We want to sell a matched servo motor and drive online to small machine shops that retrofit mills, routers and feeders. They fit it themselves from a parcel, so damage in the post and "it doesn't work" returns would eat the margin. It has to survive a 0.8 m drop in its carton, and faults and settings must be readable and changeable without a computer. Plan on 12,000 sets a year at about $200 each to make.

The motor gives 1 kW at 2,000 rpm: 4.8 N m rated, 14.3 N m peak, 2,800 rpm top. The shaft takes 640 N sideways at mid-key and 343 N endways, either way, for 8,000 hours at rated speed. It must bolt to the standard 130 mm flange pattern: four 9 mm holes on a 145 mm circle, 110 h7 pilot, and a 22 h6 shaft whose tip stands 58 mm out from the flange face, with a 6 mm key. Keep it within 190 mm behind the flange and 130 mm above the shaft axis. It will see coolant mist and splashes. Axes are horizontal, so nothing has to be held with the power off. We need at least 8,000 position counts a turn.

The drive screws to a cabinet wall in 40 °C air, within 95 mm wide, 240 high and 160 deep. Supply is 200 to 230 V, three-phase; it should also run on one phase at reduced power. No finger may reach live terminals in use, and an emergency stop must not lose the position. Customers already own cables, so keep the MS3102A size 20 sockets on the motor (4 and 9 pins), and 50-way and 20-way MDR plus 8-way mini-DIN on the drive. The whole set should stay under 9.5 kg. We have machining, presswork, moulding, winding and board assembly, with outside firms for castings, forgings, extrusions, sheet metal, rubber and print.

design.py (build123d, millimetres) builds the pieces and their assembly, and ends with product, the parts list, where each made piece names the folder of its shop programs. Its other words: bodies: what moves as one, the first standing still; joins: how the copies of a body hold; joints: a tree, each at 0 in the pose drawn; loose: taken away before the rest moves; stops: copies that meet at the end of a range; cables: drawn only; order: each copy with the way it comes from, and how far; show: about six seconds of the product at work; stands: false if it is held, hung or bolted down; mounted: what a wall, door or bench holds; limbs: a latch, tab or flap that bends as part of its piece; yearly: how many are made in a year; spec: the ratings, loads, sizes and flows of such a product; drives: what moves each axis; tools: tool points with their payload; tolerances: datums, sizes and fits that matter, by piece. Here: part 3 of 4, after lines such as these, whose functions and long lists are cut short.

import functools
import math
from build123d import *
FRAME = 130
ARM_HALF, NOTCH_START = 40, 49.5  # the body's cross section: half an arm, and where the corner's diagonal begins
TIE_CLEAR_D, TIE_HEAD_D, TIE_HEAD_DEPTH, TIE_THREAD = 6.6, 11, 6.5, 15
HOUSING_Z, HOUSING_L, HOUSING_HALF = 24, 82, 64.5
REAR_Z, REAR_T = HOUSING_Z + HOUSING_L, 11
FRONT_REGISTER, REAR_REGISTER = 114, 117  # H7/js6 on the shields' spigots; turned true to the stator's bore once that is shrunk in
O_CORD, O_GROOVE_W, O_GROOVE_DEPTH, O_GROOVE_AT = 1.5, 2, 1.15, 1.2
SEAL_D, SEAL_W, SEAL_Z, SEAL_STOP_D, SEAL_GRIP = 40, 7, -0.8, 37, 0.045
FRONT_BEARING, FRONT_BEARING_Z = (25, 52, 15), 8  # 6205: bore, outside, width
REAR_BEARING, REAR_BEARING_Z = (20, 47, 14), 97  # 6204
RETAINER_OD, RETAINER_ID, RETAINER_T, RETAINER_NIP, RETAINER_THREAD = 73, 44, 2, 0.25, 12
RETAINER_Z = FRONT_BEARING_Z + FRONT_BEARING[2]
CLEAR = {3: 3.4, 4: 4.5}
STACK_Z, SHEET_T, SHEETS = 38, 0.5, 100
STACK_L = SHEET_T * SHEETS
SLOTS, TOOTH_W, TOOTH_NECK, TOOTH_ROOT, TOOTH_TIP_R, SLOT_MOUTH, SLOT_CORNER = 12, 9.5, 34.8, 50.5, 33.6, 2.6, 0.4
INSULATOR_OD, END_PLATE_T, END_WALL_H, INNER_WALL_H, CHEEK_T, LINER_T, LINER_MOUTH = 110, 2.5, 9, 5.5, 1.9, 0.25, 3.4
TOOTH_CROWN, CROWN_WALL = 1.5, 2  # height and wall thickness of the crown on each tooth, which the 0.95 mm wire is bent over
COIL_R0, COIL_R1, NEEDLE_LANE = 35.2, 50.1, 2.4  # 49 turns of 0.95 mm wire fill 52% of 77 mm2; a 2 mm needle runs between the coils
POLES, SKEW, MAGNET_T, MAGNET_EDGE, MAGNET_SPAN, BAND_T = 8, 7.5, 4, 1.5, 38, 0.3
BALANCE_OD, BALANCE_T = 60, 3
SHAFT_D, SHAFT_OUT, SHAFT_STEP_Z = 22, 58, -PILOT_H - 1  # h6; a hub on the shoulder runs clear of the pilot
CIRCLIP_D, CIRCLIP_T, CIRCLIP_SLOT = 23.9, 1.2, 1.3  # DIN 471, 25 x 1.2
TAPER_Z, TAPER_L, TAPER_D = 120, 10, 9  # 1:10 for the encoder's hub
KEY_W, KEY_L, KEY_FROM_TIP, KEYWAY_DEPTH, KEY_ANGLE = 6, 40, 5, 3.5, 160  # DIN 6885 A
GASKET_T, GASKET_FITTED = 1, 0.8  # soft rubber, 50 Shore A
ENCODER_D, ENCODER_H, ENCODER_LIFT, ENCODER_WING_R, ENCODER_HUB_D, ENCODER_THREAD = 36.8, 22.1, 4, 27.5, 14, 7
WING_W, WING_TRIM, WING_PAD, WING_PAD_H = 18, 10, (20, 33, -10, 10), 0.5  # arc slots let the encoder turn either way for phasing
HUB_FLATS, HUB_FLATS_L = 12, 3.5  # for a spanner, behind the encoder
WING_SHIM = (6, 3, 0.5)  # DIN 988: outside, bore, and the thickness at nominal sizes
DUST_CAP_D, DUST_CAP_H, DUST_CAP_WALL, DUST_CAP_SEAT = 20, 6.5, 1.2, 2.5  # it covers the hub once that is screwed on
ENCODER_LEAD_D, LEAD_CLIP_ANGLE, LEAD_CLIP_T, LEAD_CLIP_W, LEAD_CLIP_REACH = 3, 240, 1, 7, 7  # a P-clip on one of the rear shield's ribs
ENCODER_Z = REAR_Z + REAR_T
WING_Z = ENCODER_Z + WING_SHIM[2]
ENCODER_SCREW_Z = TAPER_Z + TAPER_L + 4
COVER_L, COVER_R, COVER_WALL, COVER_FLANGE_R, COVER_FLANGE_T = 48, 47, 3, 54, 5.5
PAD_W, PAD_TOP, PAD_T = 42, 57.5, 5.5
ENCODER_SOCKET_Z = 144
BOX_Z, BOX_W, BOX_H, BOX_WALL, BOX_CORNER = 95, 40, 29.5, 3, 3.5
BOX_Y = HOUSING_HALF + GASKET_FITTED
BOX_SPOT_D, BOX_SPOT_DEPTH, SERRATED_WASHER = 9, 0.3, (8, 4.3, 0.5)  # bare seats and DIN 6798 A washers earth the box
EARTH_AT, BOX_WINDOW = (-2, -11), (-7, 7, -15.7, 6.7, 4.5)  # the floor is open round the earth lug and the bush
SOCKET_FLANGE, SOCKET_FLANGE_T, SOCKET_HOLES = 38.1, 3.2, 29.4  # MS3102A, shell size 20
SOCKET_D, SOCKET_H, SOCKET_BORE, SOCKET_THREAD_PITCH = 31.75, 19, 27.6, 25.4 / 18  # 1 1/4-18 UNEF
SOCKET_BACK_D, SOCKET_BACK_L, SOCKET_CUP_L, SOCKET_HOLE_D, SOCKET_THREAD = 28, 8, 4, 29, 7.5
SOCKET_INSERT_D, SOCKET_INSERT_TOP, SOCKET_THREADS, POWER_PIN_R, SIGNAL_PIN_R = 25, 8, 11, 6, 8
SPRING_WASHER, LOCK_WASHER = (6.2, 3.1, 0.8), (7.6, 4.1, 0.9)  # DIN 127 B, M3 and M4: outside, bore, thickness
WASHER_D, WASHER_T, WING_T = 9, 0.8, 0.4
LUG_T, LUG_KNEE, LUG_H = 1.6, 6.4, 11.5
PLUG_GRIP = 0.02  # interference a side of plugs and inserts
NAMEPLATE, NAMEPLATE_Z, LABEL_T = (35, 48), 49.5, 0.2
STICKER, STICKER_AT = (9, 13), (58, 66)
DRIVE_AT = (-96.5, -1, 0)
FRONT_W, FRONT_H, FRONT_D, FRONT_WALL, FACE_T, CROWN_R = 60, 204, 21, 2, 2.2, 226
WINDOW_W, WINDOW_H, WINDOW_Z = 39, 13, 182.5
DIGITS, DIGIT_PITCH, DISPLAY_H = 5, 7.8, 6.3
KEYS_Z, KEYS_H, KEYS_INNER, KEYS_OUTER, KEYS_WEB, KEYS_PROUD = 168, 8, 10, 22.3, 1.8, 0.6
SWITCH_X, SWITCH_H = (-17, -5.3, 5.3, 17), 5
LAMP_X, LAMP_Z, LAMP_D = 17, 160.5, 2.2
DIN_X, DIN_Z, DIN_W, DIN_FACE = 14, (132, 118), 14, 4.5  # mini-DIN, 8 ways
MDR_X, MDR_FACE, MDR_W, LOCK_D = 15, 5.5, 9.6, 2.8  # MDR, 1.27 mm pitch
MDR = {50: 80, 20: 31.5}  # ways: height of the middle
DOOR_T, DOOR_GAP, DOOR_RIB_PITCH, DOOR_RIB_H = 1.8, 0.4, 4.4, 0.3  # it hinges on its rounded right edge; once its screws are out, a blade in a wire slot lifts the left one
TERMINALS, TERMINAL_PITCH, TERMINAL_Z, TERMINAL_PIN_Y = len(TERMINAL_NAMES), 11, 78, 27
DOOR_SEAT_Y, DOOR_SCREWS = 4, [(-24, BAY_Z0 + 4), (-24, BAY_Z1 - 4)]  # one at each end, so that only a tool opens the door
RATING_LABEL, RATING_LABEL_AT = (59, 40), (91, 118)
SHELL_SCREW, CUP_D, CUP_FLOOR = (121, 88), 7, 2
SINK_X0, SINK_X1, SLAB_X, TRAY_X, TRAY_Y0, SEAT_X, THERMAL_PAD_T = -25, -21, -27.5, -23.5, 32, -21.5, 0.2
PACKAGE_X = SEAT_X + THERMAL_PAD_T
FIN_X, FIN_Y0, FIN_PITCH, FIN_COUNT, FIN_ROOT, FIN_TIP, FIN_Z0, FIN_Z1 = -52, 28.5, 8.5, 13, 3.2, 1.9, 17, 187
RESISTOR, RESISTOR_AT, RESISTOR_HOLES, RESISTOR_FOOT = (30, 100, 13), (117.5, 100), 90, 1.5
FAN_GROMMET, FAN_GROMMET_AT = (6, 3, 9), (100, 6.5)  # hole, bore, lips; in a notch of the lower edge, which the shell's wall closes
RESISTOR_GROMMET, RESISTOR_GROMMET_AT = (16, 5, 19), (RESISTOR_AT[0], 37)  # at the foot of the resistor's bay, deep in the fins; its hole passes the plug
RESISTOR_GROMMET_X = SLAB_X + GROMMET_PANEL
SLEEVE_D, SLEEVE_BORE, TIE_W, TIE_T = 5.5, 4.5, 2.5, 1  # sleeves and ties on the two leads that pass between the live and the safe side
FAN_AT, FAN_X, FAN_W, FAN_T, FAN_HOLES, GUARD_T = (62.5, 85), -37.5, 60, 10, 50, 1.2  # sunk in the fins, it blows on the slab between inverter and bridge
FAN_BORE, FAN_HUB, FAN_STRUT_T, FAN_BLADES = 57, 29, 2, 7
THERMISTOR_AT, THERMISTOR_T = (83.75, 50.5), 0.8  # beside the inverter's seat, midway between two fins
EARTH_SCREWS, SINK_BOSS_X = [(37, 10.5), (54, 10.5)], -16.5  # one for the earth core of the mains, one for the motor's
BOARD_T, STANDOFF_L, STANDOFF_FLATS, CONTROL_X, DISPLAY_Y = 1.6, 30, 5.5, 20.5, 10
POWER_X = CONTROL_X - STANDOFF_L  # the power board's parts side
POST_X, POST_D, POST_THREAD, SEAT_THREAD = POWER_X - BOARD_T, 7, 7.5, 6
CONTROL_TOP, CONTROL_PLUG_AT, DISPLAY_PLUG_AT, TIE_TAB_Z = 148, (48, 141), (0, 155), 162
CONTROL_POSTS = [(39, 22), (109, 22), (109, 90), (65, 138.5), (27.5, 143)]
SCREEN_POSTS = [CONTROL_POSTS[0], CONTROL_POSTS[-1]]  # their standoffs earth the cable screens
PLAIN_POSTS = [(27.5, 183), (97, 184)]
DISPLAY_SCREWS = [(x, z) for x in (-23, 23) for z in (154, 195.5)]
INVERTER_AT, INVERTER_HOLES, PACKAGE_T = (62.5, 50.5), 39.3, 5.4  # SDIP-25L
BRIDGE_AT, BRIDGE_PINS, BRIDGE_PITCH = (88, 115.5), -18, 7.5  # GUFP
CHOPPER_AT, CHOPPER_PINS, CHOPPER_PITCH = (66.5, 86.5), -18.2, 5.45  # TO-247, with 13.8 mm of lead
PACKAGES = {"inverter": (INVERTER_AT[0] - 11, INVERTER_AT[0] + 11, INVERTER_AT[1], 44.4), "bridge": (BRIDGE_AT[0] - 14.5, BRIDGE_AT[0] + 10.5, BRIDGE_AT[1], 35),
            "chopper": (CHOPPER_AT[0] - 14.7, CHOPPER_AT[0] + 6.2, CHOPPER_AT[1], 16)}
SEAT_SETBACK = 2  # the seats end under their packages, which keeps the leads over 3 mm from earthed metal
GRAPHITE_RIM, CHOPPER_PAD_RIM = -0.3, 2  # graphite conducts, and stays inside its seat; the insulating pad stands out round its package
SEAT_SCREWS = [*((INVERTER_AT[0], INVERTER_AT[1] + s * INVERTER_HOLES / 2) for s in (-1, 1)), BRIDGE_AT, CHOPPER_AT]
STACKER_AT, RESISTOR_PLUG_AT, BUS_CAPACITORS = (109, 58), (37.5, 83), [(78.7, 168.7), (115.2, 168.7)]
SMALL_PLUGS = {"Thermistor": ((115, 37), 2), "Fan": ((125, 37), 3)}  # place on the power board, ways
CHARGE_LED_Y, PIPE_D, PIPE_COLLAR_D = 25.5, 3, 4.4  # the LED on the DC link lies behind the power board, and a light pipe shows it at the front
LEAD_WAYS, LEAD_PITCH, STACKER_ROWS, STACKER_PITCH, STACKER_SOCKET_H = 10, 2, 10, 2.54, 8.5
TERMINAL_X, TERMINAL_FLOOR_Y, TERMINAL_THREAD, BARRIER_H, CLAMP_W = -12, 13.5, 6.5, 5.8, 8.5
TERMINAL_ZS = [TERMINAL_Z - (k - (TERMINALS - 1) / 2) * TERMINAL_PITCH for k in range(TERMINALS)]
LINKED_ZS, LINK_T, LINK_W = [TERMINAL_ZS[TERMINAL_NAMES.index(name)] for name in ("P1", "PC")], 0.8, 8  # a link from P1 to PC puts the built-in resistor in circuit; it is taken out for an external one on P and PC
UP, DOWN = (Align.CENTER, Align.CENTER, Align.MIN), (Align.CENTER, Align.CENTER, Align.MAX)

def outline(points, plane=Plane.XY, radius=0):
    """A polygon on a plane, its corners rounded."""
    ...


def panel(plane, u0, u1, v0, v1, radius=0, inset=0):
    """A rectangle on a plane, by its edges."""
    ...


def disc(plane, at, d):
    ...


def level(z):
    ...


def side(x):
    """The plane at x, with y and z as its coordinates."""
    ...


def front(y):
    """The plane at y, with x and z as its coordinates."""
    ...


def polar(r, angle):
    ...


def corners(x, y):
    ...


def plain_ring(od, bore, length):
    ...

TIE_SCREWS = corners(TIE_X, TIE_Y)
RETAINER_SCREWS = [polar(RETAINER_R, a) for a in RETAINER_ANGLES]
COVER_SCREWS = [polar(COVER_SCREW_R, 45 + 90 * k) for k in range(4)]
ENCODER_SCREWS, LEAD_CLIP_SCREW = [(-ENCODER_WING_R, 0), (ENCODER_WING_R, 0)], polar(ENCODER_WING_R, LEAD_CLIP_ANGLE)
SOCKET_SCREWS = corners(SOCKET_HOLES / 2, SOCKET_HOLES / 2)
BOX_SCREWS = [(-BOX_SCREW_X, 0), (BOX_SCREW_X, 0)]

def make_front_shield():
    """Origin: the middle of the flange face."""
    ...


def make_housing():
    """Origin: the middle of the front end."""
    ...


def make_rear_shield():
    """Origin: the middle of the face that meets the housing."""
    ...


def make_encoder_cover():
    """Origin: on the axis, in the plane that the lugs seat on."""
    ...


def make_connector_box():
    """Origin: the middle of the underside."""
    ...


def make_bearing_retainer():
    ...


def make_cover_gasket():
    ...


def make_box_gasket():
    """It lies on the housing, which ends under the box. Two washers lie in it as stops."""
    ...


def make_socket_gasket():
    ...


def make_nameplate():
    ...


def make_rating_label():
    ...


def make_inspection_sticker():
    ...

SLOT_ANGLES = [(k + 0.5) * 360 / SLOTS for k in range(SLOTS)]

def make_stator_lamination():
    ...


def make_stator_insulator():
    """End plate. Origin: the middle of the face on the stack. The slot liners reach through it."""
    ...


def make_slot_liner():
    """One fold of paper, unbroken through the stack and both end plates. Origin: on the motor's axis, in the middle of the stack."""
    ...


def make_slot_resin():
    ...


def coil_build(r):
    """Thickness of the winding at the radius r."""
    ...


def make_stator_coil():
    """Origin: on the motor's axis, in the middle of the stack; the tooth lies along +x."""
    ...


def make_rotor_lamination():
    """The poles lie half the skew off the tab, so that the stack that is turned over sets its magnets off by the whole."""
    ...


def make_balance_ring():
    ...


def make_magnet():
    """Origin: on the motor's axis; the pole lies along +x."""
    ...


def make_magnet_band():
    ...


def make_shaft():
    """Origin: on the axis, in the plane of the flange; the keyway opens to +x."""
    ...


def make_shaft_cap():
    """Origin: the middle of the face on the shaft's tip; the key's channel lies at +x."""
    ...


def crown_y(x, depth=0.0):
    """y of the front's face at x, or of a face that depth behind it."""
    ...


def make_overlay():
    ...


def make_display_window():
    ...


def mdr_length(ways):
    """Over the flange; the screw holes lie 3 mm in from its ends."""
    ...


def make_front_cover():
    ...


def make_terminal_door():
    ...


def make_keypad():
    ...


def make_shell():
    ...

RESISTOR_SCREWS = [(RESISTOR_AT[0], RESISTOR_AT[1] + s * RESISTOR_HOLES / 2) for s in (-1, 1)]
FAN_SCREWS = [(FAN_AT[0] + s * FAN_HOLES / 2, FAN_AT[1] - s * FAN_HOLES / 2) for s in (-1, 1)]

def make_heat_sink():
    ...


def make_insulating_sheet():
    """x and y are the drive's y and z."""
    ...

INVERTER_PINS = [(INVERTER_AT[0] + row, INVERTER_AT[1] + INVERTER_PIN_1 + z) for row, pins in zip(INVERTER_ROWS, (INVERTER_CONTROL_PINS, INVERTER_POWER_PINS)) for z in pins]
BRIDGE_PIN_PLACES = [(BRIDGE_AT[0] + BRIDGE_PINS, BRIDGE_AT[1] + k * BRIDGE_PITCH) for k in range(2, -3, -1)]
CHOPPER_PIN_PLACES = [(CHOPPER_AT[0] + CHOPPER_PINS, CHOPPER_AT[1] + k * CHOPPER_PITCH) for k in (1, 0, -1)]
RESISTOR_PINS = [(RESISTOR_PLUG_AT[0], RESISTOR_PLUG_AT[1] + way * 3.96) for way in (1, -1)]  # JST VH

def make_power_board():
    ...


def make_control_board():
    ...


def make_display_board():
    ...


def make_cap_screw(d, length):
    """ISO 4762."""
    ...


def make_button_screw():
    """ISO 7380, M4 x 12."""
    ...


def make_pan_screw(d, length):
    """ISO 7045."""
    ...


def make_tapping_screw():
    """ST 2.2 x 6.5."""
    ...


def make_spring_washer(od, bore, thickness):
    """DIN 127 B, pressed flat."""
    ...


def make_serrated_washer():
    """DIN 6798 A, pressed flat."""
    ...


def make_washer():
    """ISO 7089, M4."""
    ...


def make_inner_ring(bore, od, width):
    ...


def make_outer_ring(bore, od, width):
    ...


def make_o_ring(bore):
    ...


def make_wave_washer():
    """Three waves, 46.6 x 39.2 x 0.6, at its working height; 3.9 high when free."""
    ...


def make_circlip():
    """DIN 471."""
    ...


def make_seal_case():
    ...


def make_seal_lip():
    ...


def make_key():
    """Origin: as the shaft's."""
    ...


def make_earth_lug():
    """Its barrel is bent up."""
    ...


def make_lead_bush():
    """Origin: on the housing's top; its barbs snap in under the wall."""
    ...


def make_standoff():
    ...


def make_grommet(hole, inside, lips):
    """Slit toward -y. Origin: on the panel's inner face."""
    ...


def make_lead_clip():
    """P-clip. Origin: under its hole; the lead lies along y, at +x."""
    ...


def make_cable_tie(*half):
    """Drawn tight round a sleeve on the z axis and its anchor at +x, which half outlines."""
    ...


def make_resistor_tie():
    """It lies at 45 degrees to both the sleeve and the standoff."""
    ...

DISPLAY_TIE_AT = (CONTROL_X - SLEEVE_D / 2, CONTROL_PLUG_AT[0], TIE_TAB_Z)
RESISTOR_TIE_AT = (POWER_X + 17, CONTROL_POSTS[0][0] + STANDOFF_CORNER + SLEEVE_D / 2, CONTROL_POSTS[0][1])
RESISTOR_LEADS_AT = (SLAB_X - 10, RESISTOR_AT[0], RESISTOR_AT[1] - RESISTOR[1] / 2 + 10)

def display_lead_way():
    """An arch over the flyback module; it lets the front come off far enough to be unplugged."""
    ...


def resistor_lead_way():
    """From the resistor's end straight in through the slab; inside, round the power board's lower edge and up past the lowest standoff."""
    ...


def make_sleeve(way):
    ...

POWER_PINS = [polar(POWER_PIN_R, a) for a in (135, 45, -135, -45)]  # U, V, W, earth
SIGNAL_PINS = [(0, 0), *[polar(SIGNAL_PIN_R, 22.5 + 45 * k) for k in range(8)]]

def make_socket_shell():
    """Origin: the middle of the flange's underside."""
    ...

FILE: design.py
def make_socket_insert(pins, d):
    with BuildPart() as insert:
        extrude(disc(level(-SOCKET_BACK_L), (0, 0), SOCKET_INSERT_D + 2 * PLUG_GRIP), SOCKET_BACK_L + SOCKET_INSERT_TOP)
        with Locations(*[(x, y, -SOCKET_BACK_L) for x, y in pins]):
            Cylinder(d / 2, SOCKET_BACK_L + SOCKET_H, align=UP)
            Cylinder(d / 2 + 0.6, SOCKET_CUP_L, align=DOWN)  # solder cups
    return insert.part


ENCODER_PLUG_Z = ENCODER_LIFT + ENCODER_H - 4


def make_encoder_body():
    """Origin: on the axis, under the wings."""
    r, tip, knee = ENCODER_D / 2, ENCODER_WING_R + 4, ENCODER_D / 2 + 3
    wing = [(r - 2, ENCODER_LIFT), (knee, ENCODER_LIFT), (knee, 0), (tip, 0), (tip, WING_T), (knee + WING_T, WING_T), (knee + WING_T, ENCODER_LIFT + WING_T), (r - 2, ENCODER_LIFT + WING_T)]
    with BuildPart() as body:
        with Locations((0, 0, ENCODER_LIFT)):
            add(plain_ring(ENCODER_D, ENCODER_HUB_D + 0.2, ENCODER_H))
        chamfer(body.faces().sort_by(Axis.Z)[-1].edges(), 0.6)
        extrude(disc(level(ENCODER_LIFT + ENCODER_H), (0, 0), DUST_CAP_D), -DUST_CAP_SEAT, mode=Mode.SUBTRACT)
        with PolarLocations(0, 2):
            add(extrude(outline(wing, Plane.XZ), WING_W / 2, both=True, mode=Mode.PRIVATE))
        with BuildSketch():
            with PolarLocations(0, 2):
                SlotArc(Edge.make_circle(ENCODER_WING_R, start_angle=-WING_TRIM, end_angle=WING_TRIM), 3.2)
        extrude(amount=WING_T, mode=Mode.SUBTRACT)
        extrude(panel(front(r - 5), -6.5, 6.5, ENCODER_PLUG_Z - 1.8, ENCODER_PLUG_Z + 1.8), 6, dir=(0, 1, 0), mode=Mode.SUBTRACT)
    return body.part


def make_encoder_hub():
    """Origin: as the shaft's."""
    small, tail, end = TAPER_D / 2 - TAPER_L / 20, TAPER_Z + TAPER_L, WING_Z + ENCODER_LIFT + ENCODER_H + HUB_FLATS_L + 0.5
    with BuildPart() as hub:
        revolve(outline([(TAPER_D / 2, TAPER_Z), (ENCODER_HUB_D / 2, TAPER_Z), (ENCODER_HUB_D / 2, end), (4, end), (4, ENCODER_SCREW_Z), (CLEAR[4] / 2, ENCODER_SCREW_Z),
                         (CLEAR[4] / 2, tail + 1), (small - 0.05, tail + 1)], Plane.XZ), Axis.Z)
        with BuildSketch(level(end)):
            with GridLocations(2 * HUB_FLATS, 0, 2, 1):
                Rectangle(HUB_FLATS, ENCODER_HUB_D)
        extrude(amount=-HUB_FLATS_L, mode=Mode.SUBTRACT)
    return hub.part


def make_dust_cap():
    """Origin: as the encoder body's."""
    r, back, t = DUST_CAP_D / 2 + PLUG_GRIP, ENCODER_LIFT + ENCODER_H, DUST_CAP_WALL
    mouth, top = back - DUST_CAP_SEAT, back + DUST_CAP_H
    with BuildPart() as cap:
        revolve(outline([(0, top), (r - 0.6, top), (r, top - 0.6), (r, mouth + 0.4), (r - 0.4, mouth), (r - t, mouth), (r - t, top - t), (0, top - t)], Plane.XZ), Axis.Z)
    return cap.part


def make_encoder_plug():
    """Origin: as the encoder body's."""
    with BuildPart() as plug:
        extrude(panel(front(ENCODER_D / 2 - 5), -6.5, 6.5, ENCODER_PLUG_Z - 1.8, ENCODER_PLUG_Z + 1.8, 0.3, -PLUG_GRIP), 7, dir=(0, 1, 0))
        extrude(panel(front(ENCODER_D / 2 + 1), -7.2, 7.2, ENCODER_PLUG_Z - 2.4, ENCODER_PLUG_Z + 2.4, 0.3), 1.5, dir=(0, 1, 0))
    return plug.part


# ---------------------------------------------------------------- bought: drive units, in the drive's coordinates
def block(x0, x1, y0, y1, z0, z1, radius=0):
    with BuildPart() as piece:
        extrude(panel(side(x0), y0, y1, z0, z1, radius), x1 - x0, dir=(1, 0, 0))
    return piece.part


def power_package(y0, y1, z, height, screws, pins):
    """A moulded package on its seat, with flat leads bent up through the power board."""
    bend = PACKAGE_X + PACKAGE_T / 2
    with BuildPart() as package:
        add(block(PACKAGE_X, PACKAGE_X + PACKAGE_T, y0, y1, z - height / 2, z + height / 2, 1))
        for (y, at), width in pins:
            way, root = (1, y1 - 1) if y > y1 else (-1, y0 + 1)
            lead = [(bend - 0.25, root), (bend - 0.25, y + way * 0.25), (POWER_X + 1.2, y + way * 0.25), (POWER_X + 1.2, y - way * 0.25), (bend + 0.25, y - way * 0.25), (bend + 0.25, root)]
            extrude(outline(lead, level(at)), width / 2, both=True)
        for at in screws:
            extrude(disc(side(PACKAGE_X), at, CLEAR[3]), PACKAGE_T, mode=Mode.SUBTRACT)
    return package.part


def make_inverter():
    return power_package(*PACKAGES["inverter"], SEAT_SCREWS[:2], [(at, 0.7 if at[0] > INVERTER_AT[0] else 1.2) for at in INVERTER_PINS])


def make_bridge():
    return power_package(*PACKAGES["bridge"], [BRIDGE_AT], [(at, 1.2) for at in BRIDGE_PIN_PLACES])


def make_chopper():
    return power_package(*PACKAGES["chopper"], [CHOPPER_AT], [(at, 1.2) for at in CHOPPER_PIN_PLACES])


def make_thermal_pad(package, screws, setback=SEAT_SETBACK, rim=GRAPHITE_RIM):
    """Between a package and its seat."""
    y0, y1, z, height = PACKAGES[package]
    with BuildPart() as pad:
        extrude(panel(side(SEAT_X), y0 + setback, y1 - setback, z - height / 2, z + height / 2, 2, -rim), THERMAL_PAD_T, dir=(1, 0, 0))
        for at in screws:
            extrude(disc(side(SEAT_X), at, CLEAR[3]), THERMAL_PAD_T, mode=Mode.SUBTRACT)
    return pad.part


THERMISTOR_BARREL = (5, 13, 3.6)  # from, to, diameter


def make_thermistor():
    """Potted in the barrel of a ring lug. Origin: under the ring; the barrel lies along +x."""
    start, end, d = THERMISTOR_BARREL
    with BuildPart() as lug:
        Cylinder(3, THERMISTOR_T, align=UP)
        extrude(panel(Plane.XY, 0, start + 1, -1.2, 1.2), THERMISTOR_T, dir=(0, 0, 1))
        extrude(disc(side(start), (0, d / 2), d), end - start)
        Hole(1.6)
    return lug.part


def make_fan_frame():
    """Origin: the middle of the outlet face."""
    with BuildPart() as frame:
        with BuildSketch():
            RectangleRounded(FAN_W, FAN_W, 4)
            Circle(FAN_BORE / 2, mode=Mode.SUBTRACT)
            with GridLocations(FAN_HOLES, FAN_HOLES, 2, 2):
                Circle(2.15, mode=Mode.SUBTRACT)
        extrude(amount=FAN_T)
        with BuildSketch():
            Circle(FAN_HUB / 2)
            with PolarLocations(FAN_BORE / 4 + 0.25, 3):
                Rectangle(FAN_BORE / 2 + 0.5, 3.5)
        extrude(amount=FAN_STRUT_T)
        Cylinder(4, FAN_T - 2, align=UP)  # bearing tube
    return frame.part


def make_fan_rotor():
    """Origin: as the frame's."""
    low, high, tip = FAN_STRUT_T + 0.5, FAN_T - 0.8, FAN_BORE / 2 - 0.8
    with BuildPart() as blade:
        loft([outline([(-half, low), (1.6 - half, low), (half, high), (half - 1.6, high)], side(r)) for r, half in ((FAN_HUB / 2 - 1.5, 4.5), (tip, 8.5))], ruled=True)
        Cylinder(tip, FAN_T, align=UP, mode=Mode.INTERSECT)
    with BuildPart() as rotor:
        revolve(outline([(4.1, low), (FAN_HUB / 2, low), (FAN_HUB / 2, high), (0, high), (0, FAN_T - 1.9), (4.1, FAN_T - 1.9)], Plane.XZ), Axis.Z)
        with PolarLocations(0, FAN_BLADES):
            add(blade.part)
    return rotor.part


def make_fan_guard():
    with BuildPart() as guard:
        with BuildSketch():
            for r in range(28, 0, -7):
                Circle(r)
                Circle(r - GUARD_T, mode=Mode.SUBTRACT)
            with PolarLocations(0, 2, 45, 180):
                Rectangle(math.sqrt(2) * FAN_HOLES, GUARD_T)
            with GridLocations(FAN_HOLES, FAN_HOLES, 2, 2):
                Circle(4)
                Circle(2.25, mode=Mode.SUBTRACT)
        extrude(amount=GUARD_T)
    return guard.part

def make_braking_resistor():
    (width, length, height), (y, z) = RESISTOR, RESISTOR_AT
    with BuildPart() as resistor:
        add(block(SLAB_X - height, SLAB_X, y - width / 2, y + width / 2, z - length / 2 + 10, z + length / 2 - 10))
        chamfer(resistor.faces().sort_by(Axis.X)[0].edges().filter_by(Axis.Z), 2)
        add(block(SLAB_X - RESISTOR_FOOT, SLAB_X, y - width / 2, y + width / 2, z - length / 2, z + length / 2, 2))
        for at in RESISTOR_SCREWS:
            extrude(disc(side(SLAB_X), at, CLEAR[4]), -RESISTOR_FOOT, mode=Mode.SUBTRACT)
    return resistor.part


def make_terminal_block():
    """Barrier block at right angles to the board: screws to the front, wires from the left."""
    z0, z1 = TERMINAL_ZS[-1] - TERMINAL_PITCH / 2 - 1, TERMINAL_ZS[0] + TERMINAL_PITCH / 2 + 1
    with BuildPart() as body:
        add(block(TERMINAL_X - 8, TERMINAL_X + 8, TERMINAL_FLOOR_Y - BARRIER_H, FRONT_D - 0.5, z0, z1))
        add(block(POWER_X, POWER_X + 8, FRONT_D - 4, TERMINAL_PIN_Y + 5, z0, z1))
        with Locations(*[(0, 0, z) for z in TERMINAL_ZS]):
            add(block(TERMINAL_X - 9, TERMINAL_X + 6.5, 0, TERMINAL_FLOOR_Y, 1 - TERMINAL_PITCH / 2, TERMINAL_PITCH / 2 - 1), mode=Mode.SUBTRACT)
        for z in TERMINAL_ZS:
            extrude(disc(front(TERMINAL_FLOOR_Y), (TERMINAL_X, z), 4), TERMINAL_THREAD, dir=(0, 1, 0), mode=Mode.SUBTRACT)
    return body.part


def make_terminal_link():
    """Two forks, joined round the barrier between them."""
    (upper, lower), edge, half = LINKED_ZS, TERMINAL_X - 8.3, LINK_W / 2
    with BuildPart() as link:
        with BuildSketch(front(TERMINAL_FLOOR_Y)):
            add(panel(Plane.XY, edge - 3, TERMINAL_X + half, lower - half, upper + half, 1))
            add(panel(Plane.XY, edge, 0, lower + half, upper - half, 0.5), mode=Mode.SUBTRACT)
            with Locations(*[(TERMINAL_X + half, z) for z in LINKED_ZS]):
                SlotCenterToCenter(LINK_W, 4.3, mode=Mode.SUBTRACT)
        extrude(amount=LINK_T)
    return link.part


def make_terminal_screw():
    """With its clamping plate."""
    with BuildPart() as screw:
        with BuildSketch():
            RectangleRounded(CLAMP_W, CLAMP_W, 1)
        extrude(amount=1.6)
        with Locations((0, 0, 1.6)):
            add(make_pan_screw(4, 7))
    return screw.part


STACKER_PINS = [(STACKER_AT[0] + (i - 0.5) * STACKER_PITCH, STACKER_AT[1] - (k - (STACKER_ROWS - 1) / 2) * STACKER_PITCH) for k in range(STACKER_ROWS) for i in (0, 1)]


def stacker_bar(x0, x1):
    (y, z), half = STACKER_AT, STACKER_ROWS * STACKER_PITCH / 2
    return block(x0, x1, y - STACKER_PITCH, y + STACKER_PITCH, z - half, z + half)


def stacker_pins(x0, x1):
    with BuildPart() as pins:
        with BuildSketch(side(x0)):
            with Locations(*STACKER_PINS):
                Rectangle(0.64, 0.64)
        extrude(amount=x1 - x0)
    return pins.part


def make_stacking_header():
    top = CONTROL_X - STACKER_SOCKET_H - 0.4
    with BuildPart() as header:
        add([stacker_pins(POWER_X, top + 6), stacker_bar(POWER_X, POWER_X + STACKER_PITCH), stacker_bar(top - STACKER_PITCH, top)])
    return header.part


def make_stacking_socket():
    with BuildPart() as socket:
        add(stacker_bar(CONTROL_X - STACKER_SOCKET_H, CONTROL_X))
        add(stacker_pins(POWER_X, CONTROL_X - 1.5), mode=Mode.SUBTRACT)
    return socket.part


def make_wire_header(width, depth, height):
    """A shrouded header that opens along +z."""
    with BuildPart() as header:
        Box(width, depth, height, align=UP)
        with Locations((0, 0, 1.5)):
            Box(width - 1.2, depth - 1.2, height, align=UP, mode=Mode.SUBTRACT)
            with Locations((0, -depth / 2, 1)):
                Box(width / 3, 1.4, height, align=UP, mode=Mode.SUBTRACT)  # keyway
    return header.part


def make_wire_plug(width, depth, height):
    """Origin: as its header's."""
    with BuildPart() as plug:
        with Locations((0, 0, 1.5)):
            Box(width - 1.2 + 2 * PLUG_GRIP, depth - 1.2 + 2 * PLUG_GRIP, height - 1, align=UP)
        with Locations((0, 0.6 - depth / 2, 3)):
            Box(width / 3 - 0.4, 1, height - 2.5, align=UP)  # key
        with Locations((0, 0, height + 0.5)):
            Box(width, depth, 1.5, align=UP)
    return plug.part


def ph_header(ways):
    return (ways - 1) * LEAD_PITCH + 3.9, 4.5, 6


LEAD_HEADER, RESISTOR_HEADER = ph_header(LEAD_WAYS), (11.8, 8.5, 11)  # JST PH and VH


def make_serial_socket():
    """Mini-DIN; its middle lies at z = 0."""
    holes = [(0, -2.4), (0, 0), (0, 2.4), (-2.1, -2.2), (-2.1, 0), (-2.1, 2.2), (2, -1.3), (2, 1.3)]
    face = Plane(origin=(DIN_X, DIN_FACE, 0), x_dir=(1, 0, 0), z_dir=(0, -1, 0))
    with BuildPart() as socket:
        add(block(2 * DIN_X - CONTROL_X, CONTROL_X, DIN_FACE, DIN_FACE + 13, 0.05 - DIN_W / 2, DIN_W / 2 - 0.05))
        with BuildSketch(face):
            Circle(5.3)
            Circle(3.7, mode=Mode.SUBTRACT)
            with Locations(*holes):
                Circle(0.55)
            with Locations(*[Location(polar(3.6, a), a) for a in (-45, 45)]):
                Rectangle(1, 0.9)
            with Locations((-3.6, 0)):
                Rectangle(1.4, 2)
        extrude(amount=-8, mode=Mode.SUBTRACT)
        extrude(panel(face, 5.6, DIN_W / 2, -0.8, 0.8), -1, mode=Mode.SUBTRACT)  # a notch in the face, beside the shield
    return socket.part


def make_serial_shield():
    with BuildPart() as shield:
        with BuildSketch(front(DIN_FACE + 0.4)):
            with Locations((DIN_X, 0)):
                Circle(5.3)
                Circle(5, mode=Mode.SUBTRACT)
        extrude(amount=-7.6)
    return shield.part


def mdr_face(ways, y, inset):
    """The D of an MDR socket whose middle lies at z = 0."""
    long = ways / 4 * 1.27 + 1.6 - inset
    left, right = MDR_X - 3.6 + inset, MDR_X + 3.6 - inset
    return outline([(left, -long - 0.7), (right, -long + 0.7), (right, long - 0.7), (left, long + 0.7)], front(y), 1.6 - inset / 2)


def make_ribbon_shell(ways):
    """MDR; its middle lies at z = 0."""
    half, out = mdr_length(ways) / 2, MDR_FACE - 5
    with BuildPart() as shell:
        extrude(panel(front(MDR_FACE), MDR_X - MDR_W / 2, MDR_X + MDR_W / 2, -half, half, 1.2), 1.5, dir=(0, 1, 0))
        add(block(MDR_X - MDR_W / 2, CONTROL_X, MDR_FACE + 1.5, MDR_FACE + 11, -half, half))
        extrude(mdr_face(ways, MDR_FACE, 0), 5, dir=(0, -1, 0))
        extrude(mdr_face(ways, MDR_FACE, 0.5), 5, dir=(0, -1, 0), mode=Mode.SUBTRACT)
        for way in (-1, 1):  # latch blocks, and the threads for a plug's screws
            z = way * (half - 6.6)
            extrude(outline([(MDR_FACE, z - way * 0.8), (out, z - way * 0.8), (out, z + way * 0.4), (out + 1.2, z + way * 1.5), (out + 1.8, z + way * 1.5), (out + 1.8, z + way * 0.6), (MDR_FACE, z + way * 0.6)],
                            side(MDR_X)), MDR_W / 2 - 1.2, both=True)
            extrude(disc(front(MDR_FACE), (MDR_X, way * (half - 3)), 2.6), 6, dir=(0, 1, 0), mode=Mode.SUBTRACT)
    return shell.part


def make_ribbon_insert(ways):
    with BuildPart() as insert:
        extrude(mdr_face(ways, MDR_FACE, 0.5), 4.6, dir=(0, -1, 0))
        with BuildSketch(front(MDR_FACE - 0.6)):
            with Locations((MDR_X, 0)):
                Rectangle(2, ways / 2 * 1.27 + 0.8)
                with GridLocations(0, 1.27, 1, ways // 2):
                    Rectangle(3.6, 0.55)
        extrude(amount=4, mode=Mode.SUBTRACT)
    return insert.part


def make_display():
    """Five digits of seven segments."""
    face, lean = DISPLAY_Y - DISPLAY_H, 0.14
    bars = [((0, k * 3.6), 3, 0.7) for k in (-1, 0, 1)] + [((i * 2, k * 1.8), 0.7, 2.8) for i in (-1, 1) for k in (-1, 1)]
    with BuildSketch() as digit:
        for (x, z), w, h in bars:
            add(outline([(x + u + lean * (z + v), z + v) for u, v in corners(w / 2, h / 2)]))
    with BuildPart() as display:
        add(block(-DIGITS * DIGIT_PITCH / 2, DIGITS * DIGIT_PITCH / 2, face, DISPLAY_Y, WINDOW_Z - 7, WINDOW_Z + 7))
        with BuildSketch(front(face)):
            with Locations((0, WINDOW_Z)):
                with GridLocations(DIGIT_PITCH, 0, DIGITS, 1):
                    add(digit.sketch)
        extrude(amount=-0.3, mode=Mode.SUBTRACT)
    return display.part


def make_lamp():
    """A 2 mm LED with a flat top, on its spacer."""
    top = DISPLAY_Y - crown_y(LAMP_X) - 0.3
    with BuildPart() as lamp:
        revolve(outline([(0, 0), (1.9, 0), (1.9, top - 3.5), (1, top - 3.5), (1, top), (0, top)], Plane.XZ), Axis.Z)
    return lamp.part


def make_charge_led():
    """A 3 mm LED in a right-angle holder, under the power board."""
    with BuildPart() as led:
        add(block(-LAMP_X - 2.2, POST_X, CHARGE_LED_Y, CHARGE_LED_Y + 4.5, LAMP_Z - 2.3, LAMP_Z + 2.3))
        extrude(disc(front(CHARGE_LED_Y), (-LAMP_X, LAMP_Z), 3), 3)
        fillet(led.faces().sort_by(Axis.Y)[0].edges(), 1.3)
    return led.part


def make_light_pipe():
    """Origin: the middle of its face, in the front; it points to +z. The display board stands behind its collar."""
    face = crown_y(LAMP_X) + 0.3
    tip, length, collar = LAMP_D / 2 + PLUG_GRIP, CHARGE_LED_Y - 4 - face, DISPLAY_Y - 0.2 - face
    with BuildPart() as pipe:
        revolve(outline([(0, 0), (tip - 0.2, 0), (tip, 0.3), (tip, FACE_T - 0.15), (PIPE_D / 2, FACE_T - 0.15), (PIPE_D / 2, length), (0, length)], Plane.XZ), Axis.Z)
        extrude(disc(level(collar), (0, 0), PIPE_COLLAR_D), -1)
    return pipe.part


def make_switch_body():
    with BuildPart() as body:
        Box(6, 6, 3.5, align=UP)
        with GridLocations(0, 4.5, 1, 2):
            Box(9, 0.7, 0.3, align=UP)
        with Locations((0, 0, 3.5)):
            Hole(1.85, 0.8)
    return body.part


def make_switch_button():
    with BuildPart() as button:
        extrude(disc(level(2.7), (0, 0), 3.5), SWITCH_H - 2.7)
    return button.part


# ---------------------------------------------------------------- places
AXIS_Z = FRAME / 2
MOTOR = Plane(origin=(0, 0, AXIS_Z), x_dir=(-1, 0, 0), z_dir=(0, 1, 0)).location
ROTOR = MOTOR * Rot(0, 0, KEY_ANGLE)
DRIVE = Location(DRIVE_AT)
BOX = Location((0, BOX_Z, AXIS_Z + BOX_Y))
POWER_SOCKET = BOX * Pos(0, 0, BOX_H + GASKET_FITTED)
ENCODER_SOCKET = Location((0, ENCODER_SOCKET_Z, AXIS_Z + PAD_TOP + GASKET_FITTED))
SOCKETS = (POWER_SOCKET, ENCODER_SOCKET)
BOX_SEAT = BOX * Pos(0, 0, -GASKET_FITTED)
EARTH_LUG = BOX_SEAT * Pos(*EARTH_AT)
UNDER = Pos(0, 0, -(GASKET_T + GASKET_FITTED) / 2)  # a gasket, squeezed under the face at z = 0
FLIP = Rot(180, 0, 0)
MAGNET_PLACES = [(row, (k * 360 / POLES + (row - 0.5) * SKEW)) for row in (0, 1) for k in range(POLES)]


def to_right(x, at):
    """On the drive, at x and at = (y, z), facing +x."""
    return DRIVE * Plane(origin=(x, *at), x_dir=(0, 1, 0), z_dir=(1, 0, 0)).location


def to_left(x, at):
    return DRIVE * Plane(origin=(x, *at), x_dir=(0, -1, 0), z_dir=(-1, 0, 0)).location


def to_front(y, at):
    """On the drive, at y and at = (x, z), facing the viewer."""
    return DRIVE * Plane(origin=(at[0], y, at[1]), x_dir=(1, 0, 0), z_dir=(0, -1, 0)).location


def to_rear(y, at):
    return DRIVE * Plane(origin=(at[0], y, at[1]), x_dir=(-1, 0, 0), z_dir=(0, 1, 0)).location


LEAD_ENDS = (DRIVE * Plane(origin=(CONTROL_X - LEAD_HEADER[1] / 2, *CONTROL_PLUG_AT), x_dir=(0, -1, 0), z_dir=(0, 0, 1)).location,
             DRIVE * Location((DISPLAY_PLUG_AT[0], DISPLAY_Y + BOARD_T + LEAD_HEADER[1] / 2, DISPLAY_PLUG_AT[1]), (0, 0, 180)))  # both headers open upward
WINGS = MOTOR * Pos(0, 0, WING_Z)
LEAD_CLIP = MOTOR * Location((*LEAD_CLIP_SCREW, ENCODER_Z - WING_PAD_H), (0, 0, LEAD_CLIP_ANGLE))
RESISTOR_TIE = DRIVE * Plane(origin=RESISTOR_TIE_AT, x_dir=(0, -1, 0), z_dir=(1, 0, 1)).location  # aslant, where lead and standoff cross
RESISTOR_END = to_right(POWER_X, RESISTOR_PLUG_AT) * Rot(0, 0, 90)
SMALL_ENDS = {name: to_right(POWER_X, at) for name, (at, _) in SMALL_PLUGS.items()}
FAN = to_left(FAN_X, FAN_AT)
THERMISTOR = to_right(SEAT_X, THERMISTOR_AT) * Rot(0, 0, -45)
STACK_MIDDLE = MOTOR * Pos(0, 0, STACK_Z + STACK_L / 2)
ROTOR_SHEET_PLACES = [Pos(0, 0, STACK_Z + (k + 1) * SHEET_T) * FLIP if k < SHEETS // 2 else Pos(0, 0, STACK_Z + k * SHEET_T) for k in range(SHEETS)]

if __name__ == "__main__":
    stator_sheet, rotor_sheet, insulator, coil = make_stator_lamination(), make_rotor_lamination(), make_stator_insulator(), make_stator_coil()
    magnet, balance_ring, socket_shell, socket_gasket = make_magnet(), make_balance_ring(), make_socket_shell(), make_socket_gasket()
    slot_liner, slot_resin, serrated_washer, fan_screw = make_slot_liner(), make_slot_resin(), make_serrated_washer(), make_pan_screw(4, 20)
    m6_long, m6_short, m4_cap, m4_box, m4_button = make_cap_screw(6, 30), make_cap_screw(6, 16), make_cap_screw(4, 12), make_cap_screw(4, 10), make_button_screw()
    m4_pan, m3_long, m3_short, tapping = make_pan_screw(4, 8), make_pan_screw(3, 10), make_pan_screw(3, 6), make_tapping_screw()
    spring_washer, lock_washer = make_spring_washer(*SPRING_WASHER), make_spring_washer(*LOCK_WASHER)
    washer, standoff, terminal_screw = make_washer(), make_standoff(), make_terminal_screw()
    serial_socket, serial_shield, switch_body, switch_button = make_serial_socket(), make_serial_shield(), make_switch_body(), make_switch_button()
    lead_header, lead_plug = make_wire_header(*LEAD_HEADER), make_wire_plug(*LEAD_HEADER)
    assembly = Compound(children=[
        MOTOR * make_front_shield(),  # Front shield-1
        MOTOR * Pos(0, 0, HOUSING_Z) * make_housing(),  # Housing-1
        MOTOR * Pos(0, 0, REAR_Z) * make_rear_shield(),  # Rear shield-1
        MOTOR * Pos(0, 0, ENCODER_Z) * make_encoder_cover(),  # Encoder cover-1
        BOX * make_connector_box(),  # Connector box-1
        *[MOTOR * Pos(0, 0, STACK_Z + k * SHEET_T) * stator_sheet for k in range(SHEETS)],  # Stator lamination
        MOTOR * Pos(0, 0, STACK_Z) * FLIP * insulator,  # Stator insulator-1
        MOTOR * Pos(0, 0, STACK_Z + STACK_L) * insulator,  # Stator insulator-2
        *[STACK_MIDDLE * Rot(0, 0, angle) * slot_liner for angle in SLOT_ANGLES],  # Slot liner
        *[STACK_MIDDLE * Rot(0, 0, k * 360 / SLOTS) * coil for k in range(SLOTS)],  # Stator coil
        *[STACK_MIDDLE * Rot(0, 0, angle) * slot_resin for angle in SLOT_ANGLES],  # Winding resin
        ROTOR * make_shaft(),  # Shaft-1
        *[ROTOR * place * rotor_sheet for place in ROTOR_SHEET_PLACES],  # Rotor lamination
        *[ROTOR * Pos(0, 0, z) * balance_ring for z in (STACK_Z - BALANCE_T, STACK_Z + STACK_L)],  # Balance ring
        *[ROTOR * Location((0, 0, STACK_Z + row * STACK_L / 2), (0, 0, angle)) * magnet for row, angle in MAGNET_PLACES],  # Rotor magnet
        ROTOR * Pos(0, 0, STACK_Z) * make_magnet_band(),  # Magnet band-1
        ROTOR * make_key(),  # Key-1
        ROTOR * Pos(0, 0, -SHAFT_OUT) * make_shaft_cap(),  # Shaft cap-1
        ROTOR * Pos(0, 0, FRONT_BEARING_Z) * make_inner_ring(*FRONT_BEARING),  # Front bearing inner ring-1
        MOTOR * Pos(0, 0, FRONT_BEARING_Z) * make_outer_ring(*FRONT_BEARING),  # Front bearing outer ring-1
        ROTOR * Pos(0, 0, REAR_BEARING_Z) * make_inner_ring(*REAR_BEARING),  # Rear bearing inner ring-1
        MOTOR * Pos(0, 0, REAR_BEARING_Z) * make_outer_ring(*REAR_BEARING),  # Rear bearing outer ring-1
        MOTOR * Pos(0, 0, RETAINER_Z) * make_bearing_retainer(),  # Bearing retainer-1
        *[MOTOR * Pos(x, y, RETAINER_Z + RETAINER_T) * lock_washer for x, y in RETAINER_SCREWS],  # Retainer lock washer
        *[MOTOR * Pos(x, y, RETAINER_Z + RETAINER_T + LOCK_WASHER[2]) * m4_button for x, y in RETAINER_SCREWS],  # Retainer screw, thread lock
        ROTOR * Pos(0, 0, FRONT_BEARING_Z - CIRCLIP_T) * make_circlip(),  # Circlip-1
        MOTOR * Pos(0, 0, REAR_BEARING_Z + REAR_BEARING[2]) * make_wave_washer(),  # Wave washer-1
        MOTOR * Pos(0, 0, SEAL_Z) * make_seal_case(),  # Shaft seal case-1
        MOTOR * Pos(0, 0, SEAL_Z) * make_seal_lip(),  # Shaft seal lip-1
        MOTOR * Pos(0, 0, HOUSING_Z + O_GROOVE_AT + O_GROOVE_W / 2) * make_o_ring(FRONT_REGISTER - 2 * O_CORD),  # Front O-ring-1
        MOTOR * Pos(0, 0, REAR_Z - O_GROOVE_AT - O_GROOVE_W / 2) * make_o_ring(REAR_REGISTER - 2 * O_CORD),  # Rear O-ring-1
        *[MOTOR * Pos(x, y, TIE_HEAD_DEPTH) * FLIP * m6_long for x, y in TIE_SCREWS],  # Front screw
        *[MOTOR * Pos(x, y, ENCODER_Z - TIE_HEAD_DEPTH) * m6_short for x, y in TIE_SCREWS],  # Rear screw
        WINGS * make_encoder_body(),  # Encoder body-1
        ROTOR * make_encoder_hub(),  # Encoder hub-1
        WINGS * make_encoder_plug(),  # Encoder plug-1
        WINGS * make_dust_cap(),  # Encoder dust cap-1
        *[MOTOR * Pos(x, y, ENCODER_Z) * plain_ring(*WING_SHIM) for x, y in ENCODER_SCREWS],  # Wing shim
        LEAD_CLIP * make_lead_clip(),  # Encoder lead clip-1
        LEAD_CLIP * Pos(0, 0, 2 * LEAD_CLIP_T) * m3_short,  # Clip screw, thread lock-1
        ROTOR * Pos(0, 0, ENCODER_SCREW_Z) * m4_cap,  # Hub screw, thread lock-1
        *[WINGS * Pos(x, y, WING_T) * m3_short for x, y in ENCODER_SCREWS],  # Wing screw, thread lock
        MOTOR * Pos(0, 0, ENCODER_Z + GASKET_FITTED) * UNDER * make_cover_gasket(),  # Cover gasket-1
        *[MOTOR * Pos(x, y, ENCODER_Z + COVER_FLANGE_T) * m4_button for x, y in COVER_SCREWS],  # Cover screw
        BOX_SEAT * make_lead_bush(),  # Lead bush-1
        BOX * UNDER * make_box_gasket(),  # Box gasket-1
        *[BOX_SEAT * Pos(x, y) * washer for x, y in BOX_SCREWS],  # Box washer
        *[BOX * Pos(x, y, BOX_WALL - BOX_SPOT_DEPTH) * serrated_washer for x, y in BOX_SCREWS],  # Box serrated washer
        *[BOX * Pos(x, y, BOX_WALL - BOX_SPOT_DEPTH + SERRATED_WASHER[2]) * m4_box for x, y in BOX_SCREWS],  # Box screw
        EARTH_LUG * make_earth_lug(),  # Earth lug-1
        EARTH_LUG * Pos(0, 0, LUG_T) * lock_washer,  # Lug lock washer-1
        EARTH_LUG * Pos(0, 0, LUG_T + LOCK_WASHER[2]) * m4_pan,  # Lug screw-1
        *[place * UNDER * socket_gasket for place in SOCKETS],  # Socket gasket
        POWER_SOCKET * socket_shell,  # Power socket shell-1
        POWER_SOCKET * make_socket_insert(POWER_PINS, 2.4),  # Power socket insert-1
        ENCODER_SOCKET * socket_shell,  # Encoder socket shell-1
        ENCODER_SOCKET * make_socket_insert(SIGNAL_PINS, 1.6),  # Encoder socket insert-1
        *[place * Pos(x, y, SOCKET_FLANGE_T) * spring_washer for place in SOCKETS for x, y in SOCKET_SCREWS],  # Spring washer
        *[POWER_SOCKET * Pos(x, y, SOCKET_FLANGE_T + SPRING_WASHER[2]) * m3_long for x, y in SOCKET_SCREWS],  # Power socket screw
        *[ENCODER_SOCKET * Pos(x, y, SOCKET_FLANGE_T + SPRING_WASHER[2]) * m3_long for x, y in SOCKET_SCREWS],  # Socket screw, thread lock
        Pos(0, NAMEPLATE_Z, AXIS_Z + HOUSING_HALF) * make_nameplate(),  # Nameplate-1
        Pos(*STICKER_AT, AXIS_Z + ARM_HALF) * make_inspection_sticker(),  # Inspection sticker-1
        DRIVE * make_heat_sink(),  # Heat sink-1
        DRIVE * make_shell(),  # Shell-1
        DRIVE * make_front_cover(),  # Front cover-1
        DRIVE * make_terminal_door(),  # Terminal door-1
        DRIVE * make_keypad(),  # Keypad-1
        DRIVE * make_overlay(),  # Overlay-1
        DRIVE * make_display_window(),  # Display window-1
        to_right(FRONT_W / 2, RATING_LABEL_AT) * make_rating_label(),  # Rating label-1
        to_right(TRAY_X, (0, 0)) * make_insulating_sheet(),  # Insulating sheet-1
        to_right(POST_X, (0, 0)) * make_power_board(),  # Power board-1
        to_left(CONTROL_X + BOARD_T, (0, 0)) * make_control_board(),  # Control board-1
        to_front(DISPLAY_Y + BOARD_T, (0, 0)) * make_display_board(),  # Display board-1
        DRIVE * make_inverter(),  # Inverter module-1
        DRIVE * make_bridge(),  # Rectifier bridge-1
        DRIVE * make_chopper(),  # Chopper transistor-1
        DRIVE * make_thermal_pad("inverter", SEAT_SCREWS[:2]),  # Inverter pad-1
        DRIVE * make_thermal_pad("bridge", [BRIDGE_AT]),  # Bridge pad-1
        DRIVE * make_thermal_pad("chopper", [CHOPPER_AT], 0, CHOPPER_PAD_RIM),  # Chopper pad-1
        *[to_right(PACKAGE_X + PACKAGE_T, at) * m3_long for at in SEAT_SCREWS],  # Module screw
        THERMISTOR * make_thermistor(),  # Thermistor-1
        THERMISTOR * Pos(0, 0, THERMISTOR_T) * m3_short,  # Thermistor screw-1
        SMALL_ENDS["Thermistor"] * make_wire_header(*ph_header(SMALL_PLUGS["Thermistor"][1])),  # Thermistor header-1
        SMALL_ENDS["Thermistor"] * make_wire_plug(*ph_header(SMALL_PLUGS["Thermistor"][1])),  # Thermistor plug-1
        FAN * make_fan_frame(),  # Fan frame-1
        FAN * make_fan_rotor(),  # Fan rotor-1
        FAN * Pos(0, 0, FAN_T) * make_fan_guard(),  # Fan guard-1
        *[to_left(FAN_X - FAN_T - GUARD_T, at) * fan_screw for at in FAN_SCREWS],  # Fan screw
        to_right(SINK_X1, FAN_GROMMET_AT) * make_grommet(*FAN_GROMMET),  # Fan grommet-1
        SMALL_ENDS["Fan"] * make_wire_header(*ph_header(SMALL_PLUGS["Fan"][1])),  # Fan header-1
        SMALL_ENDS["Fan"] * make_wire_plug(*ph_header(SMALL_PLUGS["Fan"][1])),  # Fan plug-1
        DRIVE * make_braking_resistor(),  # Braking resistor-1
        *[to_left(SLAB_X - RESISTOR_FOOT, at) * m4_pan for at in RESISTOR_SCREWS],  # Resistor screw
        to_right(RESISTOR_GROMMET_X, RESISTOR_GROMMET_AT) * make_grommet(*RESISTOR_GROMMET),  # Grommet-1
        RESISTOR_END * make_wire_header(*RESISTOR_HEADER),  # Resistor header-1
        RESISTOR_END * make_wire_plug(*RESISTOR_HEADER),  # Resistor plug-1
        DRIVE * make_sleeve(resistor_lead_way()),  # Resistor lead sleeve-1
        RESISTOR_TIE * make_resistor_tie(),  # Resistor lead tie-1
        *[to_left(SINK_X0, at) * washer for at in EARTH_SCREWS],  # Earth washer
        *[to_left(SINK_X0 - WASHER_T, at) * lock_washer for at in EARTH_SCREWS],  # Earth lock washer
        *[to_left(SINK_X0 - WASHER_T - LOCK_WASHER[2], at) * make_pan_screw(4, 10) for at in EARTH_SCREWS],  # Earth screw
        DRIVE * make_terminal_block(),  # Terminal block-1
        DRIVE * make_terminal_link(),  # Terminal link-1
        *[to_front(TERMINAL_FLOOR_Y - LINK_T * (z in LINKED_ZS), (TERMINAL_X, z)) * terminal_screw for z in TERMINAL_ZS],  # Terminal screw
        *[to_right(POWER_X, at) * standoff for at in (*CONTROL_POSTS, SHELL_SCREW)],  # Standoff
        *[to_right(POWER_X, at) * m3_short for at in PLAIN_POSTS],  # Power board screw
        *[to_right(CONTROL_X + BOARD_T, at) * spring_washer for at in SCREEN_POSTS],  # Screen washer
        *[to_right(CONTROL_X + BOARD_T + SPRING_WASHER[2] * (at in SCREEN_POSTS), at) * m3_short for at in CONTROL_POSTS],  # Control board screw
        to_right(CONTROL_X + CUP_FLOOR, SHELL_SCREW) * m3_short,  # Shell screw-1
        DRIVE * make_stacking_header(),  # Stacking header-1
        DRIVE * make_stacking_socket(),  # Stacking socket-1
        *[DRIVE * Pos(0, 0, z) * serial_socket for z in DIN_Z],  # Serial socket
        *[DRIVE * Pos(0, 0, z) * serial_shield for z in DIN_Z],  # Serial socket shield
        DRIVE * Pos(0, 0, MDR[50]) * make_ribbon_shell(50),  # IO socket shell-1
        DRIVE * Pos(0, 0, MDR[50]) * make_ribbon_insert(50),  # IO socket insert-1
        DRIVE * Pos(0, 0, MDR[20]) * make_ribbon_shell(20),  # Feedback socket shell-1
        DRIVE * Pos(0, 0, MDR[20]) * make_ribbon_insert(20),  # Feedback socket insert-1
        *[place * lead_header for place in LEAD_ENDS],  # Display lead header
        *[place * lead_plug for place in LEAD_ENDS],  # Display lead plug
        DRIVE * make_sleeve(display_lead_way()),  # Display lead sleeve-1
        DRIVE * Pos(*DISPLAY_TIE_AT) * make_cable_tie((SLEEVE_D / 2 + BOARD_T, SLEEVE_D / 2)),  # Display lead tie-1
        DRIVE * make_display(),  # LED display-1
        to_front(DISPLAY_Y, (LAMP_X, LAMP_Z)) * make_lamp(),  # Lamp-1
        DRIVE * make_charge_led(),  # Charge LED-1
        to_rear(crown_y(LAMP_X) + 0.3, (-LAMP_X, LAMP_Z)) * make_light_pipe(),  # Light pipe-1
        *[to_front(DISPLAY_Y, (x, KEYS_Z)) * switch_body for x in SWITCH_X],  # Key switch body
        *[to_front(DISPLAY_Y, (x, KEYS_Z)) * switch_button for x in SWITCH_X],  # Key switch button

        *[to_rear(DISPLAY_Y + BOARD_T, at) * tapping for at in DISPLAY_SCREWS],  # Display board screw
        *[to_front(DOOR_SEAT_Y - DOOR_T, at) * tapping for at in DOOR_SCREWS],  # Door screw
    ])


# ---------------------------------------------------------------- product
def copies(name, count, first=1):
    return [f"{name}-{k}" for k in range(first, first + count)]


def point(place, x=0, y=0, z=0):
    return [round(v, 2) for v in (place * Pos(x, y, z)).position]


def made(folder, material, finish, **more):
    return {"folder": folder, "material": material, "finish": finish, **more}


def unit(name, material, finish, grams, **more):
    return {"bought": name, "material": material, "finish": finish, "grams": grams, **more}


def put(what, way=None, travel=20, **more):
    return {"put": [what] if isinstance(what, str) else what, **({"from": way, "travel": travel} if way else {}), **more}


def fit(d, z, size):
    """A round feature on a piece's z axis."""
    return {"at": [d / 2, 0, z], "size": size}


def face_at(r, z):
    """A face square to a piece's z axis, held closely to its datum."""
    return {"at": [r, 0, z], "place": 0.05}


def outward(angle):
    """Away from the shaft, at an angle from the key."""
    x, z = polar(1, KEY_ANGLE + angle)
    return [round(-x, 4), 0, round(z, 4)]


def wire(d, colour, *points):
    return {"d": d, "finish": f"{colour} plastic", "through": [["frame", p] for p in points]}


def on_motor(r, angle, z):
    return point(MOTOR, *polar(r, angle), z)


COIL_END_Z, LINK_Z = STACK_Z + STACK_L + END_PLATE_T + TOOTH_CROWN + coil_build(COIL_R0) + 1, STACK_Z + STACK_L + END_PLATE_T + END_WALL_H + 2


def coil_link(colour, r, start, end):
    """Sleeved wire from one coil over the cheeks to another."""
    steps = round(abs(end - start) / 15)
    return wire(1.4, colour, on_motor(r, start, COIL_END_Z), *[on_motor(r, start + (end - start) * k / steps, LINK_Z) for k in range(1, steps)], on_motor(r, end, COIL_END_Z))


CUP_Z = BOX_H + GASKET_FITTED - SOCKET_BACK_L - SOCKET_CUP_L
SOCKET_LOOP = [(6, 0, 0), (6.3, 20, 2.6), (7, 75, 4.8), (7.3, 135, 6.4), (7.3, 195, 8), (6.5, 255, 9.8), (4.2, 315, 12.4), (2.4, 355, 16), (2.2, 360, 20), (2.2, 360, 25)]  # radius, turn, drop


def phase_lead(colour, pin, *way):
    """From its solder cup round one turn, so that the socket can be lifted for soldering, and through the bush to its coil."""
    angle = math.degrees(math.atan2(pin[1], pin[0]))
    return wire(2, colour, *[point(BOX, *polar(r, angle + turn), CUP_Z - drop) for r, turn, drop in SOCKET_LOOP], *[on_motor(*p) for p in way])


def encoder_lead():
    """Nine fine cores in a bundle: over one wing to the clip, and on round the encoder, so that the cover comes off far enough to pull the plug."""
    plug, socket = WING_Z + ENCODER_PLUG_Z, ENCODER_SOCKET_Z
    down = [(ENCODER_D / 2 + 2.5, 90, plug), (25.5, 92, plug), (31.5, 102, plug - 0.5), (35, 120, plug - 2), (35.5, 146, plug - 5), (35, 172, plug - 10), (35, 202, plug - 17)]
    clip = [point(LEAD_CLIP, LEAD_CLIP_REACH, y * LEAD_CLIP_W, ENCODER_LEAD_D / 2 + LEAD_CLIP_T) for y in (-1.2, -0.6, 0, 0.6, 1.2)]
    up = [(37, 280, socket - 21), (37, 315, socket - 13), (36, 350, socket - 6), (34, 25, socket - 1), (31.5, 50, socket), (32.5, 71, socket), (38, 85, socket)]
    return wire(ENCODER_LEAD_D, "grey", *[on_motor(*p) for p in down], *clip, *[on_motor(*p) for p in up], point(ENCODER_SOCKET, z=-SOCKET_BACK_L - SOCKET_CUP_L))


def in_sleeve(way, across, twist=0):
    """Points of a core that starts off the sleeve's middle line by a vector across it."""
    steps, core = round(way.length / 5), []
    for k in range(steps + 1):
        along = way % (k / steps)
        across = (across - along * across.dot(along)).normalized() * across.length
        core.append(point(DRIVE, *(way @ (k / steps) + across.rotate(Axis((0, 0, 0), along), twist * k / steps))))
    return core


def resistor_lead(core):
    (x, y, z), pin, top = RESISTOR_LEADS_AT, RESISTOR_PINS[core < 0], POWER_X + RESISTOR_HEADER[2] + 2
    bend = [(top + 6, pin[0], pin[1] - 6), (top + 4, pin[0], pin[1] - 1.8), (top, *pin)]
    return wire(2, "white", point(DRIVE, x, y + core, z), *in_sleeve(resistor_lead_way(), Vector(0, core, 0)), *[point(DRIVE, *p) for p in bend])


def small_lead(name, colour, core, *way):
    """One of two cores, from its part round the power board's lower edge to its plug."""
    (y, z), ways = SMALL_PLUGS[name]
    step, top = core * (ways - 1) * LEAD_PITCH / 2, POWER_X + ph_header(ways)[2] + 2
    rest = [(POST_X - 1, y - 5, 11), (top + 1, y - 1, 15), (top + 8, y, z - 10), (top + 6, y, z - 2)]
    return wire(1.1, colour, *way, *[point(DRIVE, a, b + 0.6 * core, c) for a, b, c in rest], point(DRIVE, top, y + step, z))


def thermistor_core(core):
    """It lies low in the tray, under the resistor's lead."""
    _, end, d = THERMISTOR_BARREL
    way = [(SEAT_X - 0.3, 99.5, 31), (SEAT_X - 0.2, 100.5, 24), (SEAT_X + 3, 102, 16)]
    return small_lead("Thermistor", "black", core, *[point(THERMISTOR, x, 0.6 * core, d / 2) for x in (end, end + 3)], *[point(DRIVE, a, b + 0.6 * core, c) for a, b, c in way])


def fan_core(core):
    """Down between two fins, and in through its grommet."""
    lane, (y, z) = FIN_Y0 + 6.5 * FIN_PITCH, FAN_GROMMET_AT
    way = [(FAN_X - 3, lane, FAN_AT[1] - FAN_W / 2), (FAN_X - 2, lane, 36), (FAN_X, lane, FIN_Z0 + 1), (FAN_X + 1, lane + 5, z + 5), (FAN_X + 5, y - 3, z + 3), (SINK_X0 - 1, y, z), (SINK_X1 + 2, y, z)]
    return small_lead("Fan", "red" if core > 0 else "black", core, *[point(DRIVE, a, b + 0.6 * core, c) for a, b, c in way], point(DRIVE, SINK_X1 + 7, y + 5, z + 1.5 + 0.6 * core))
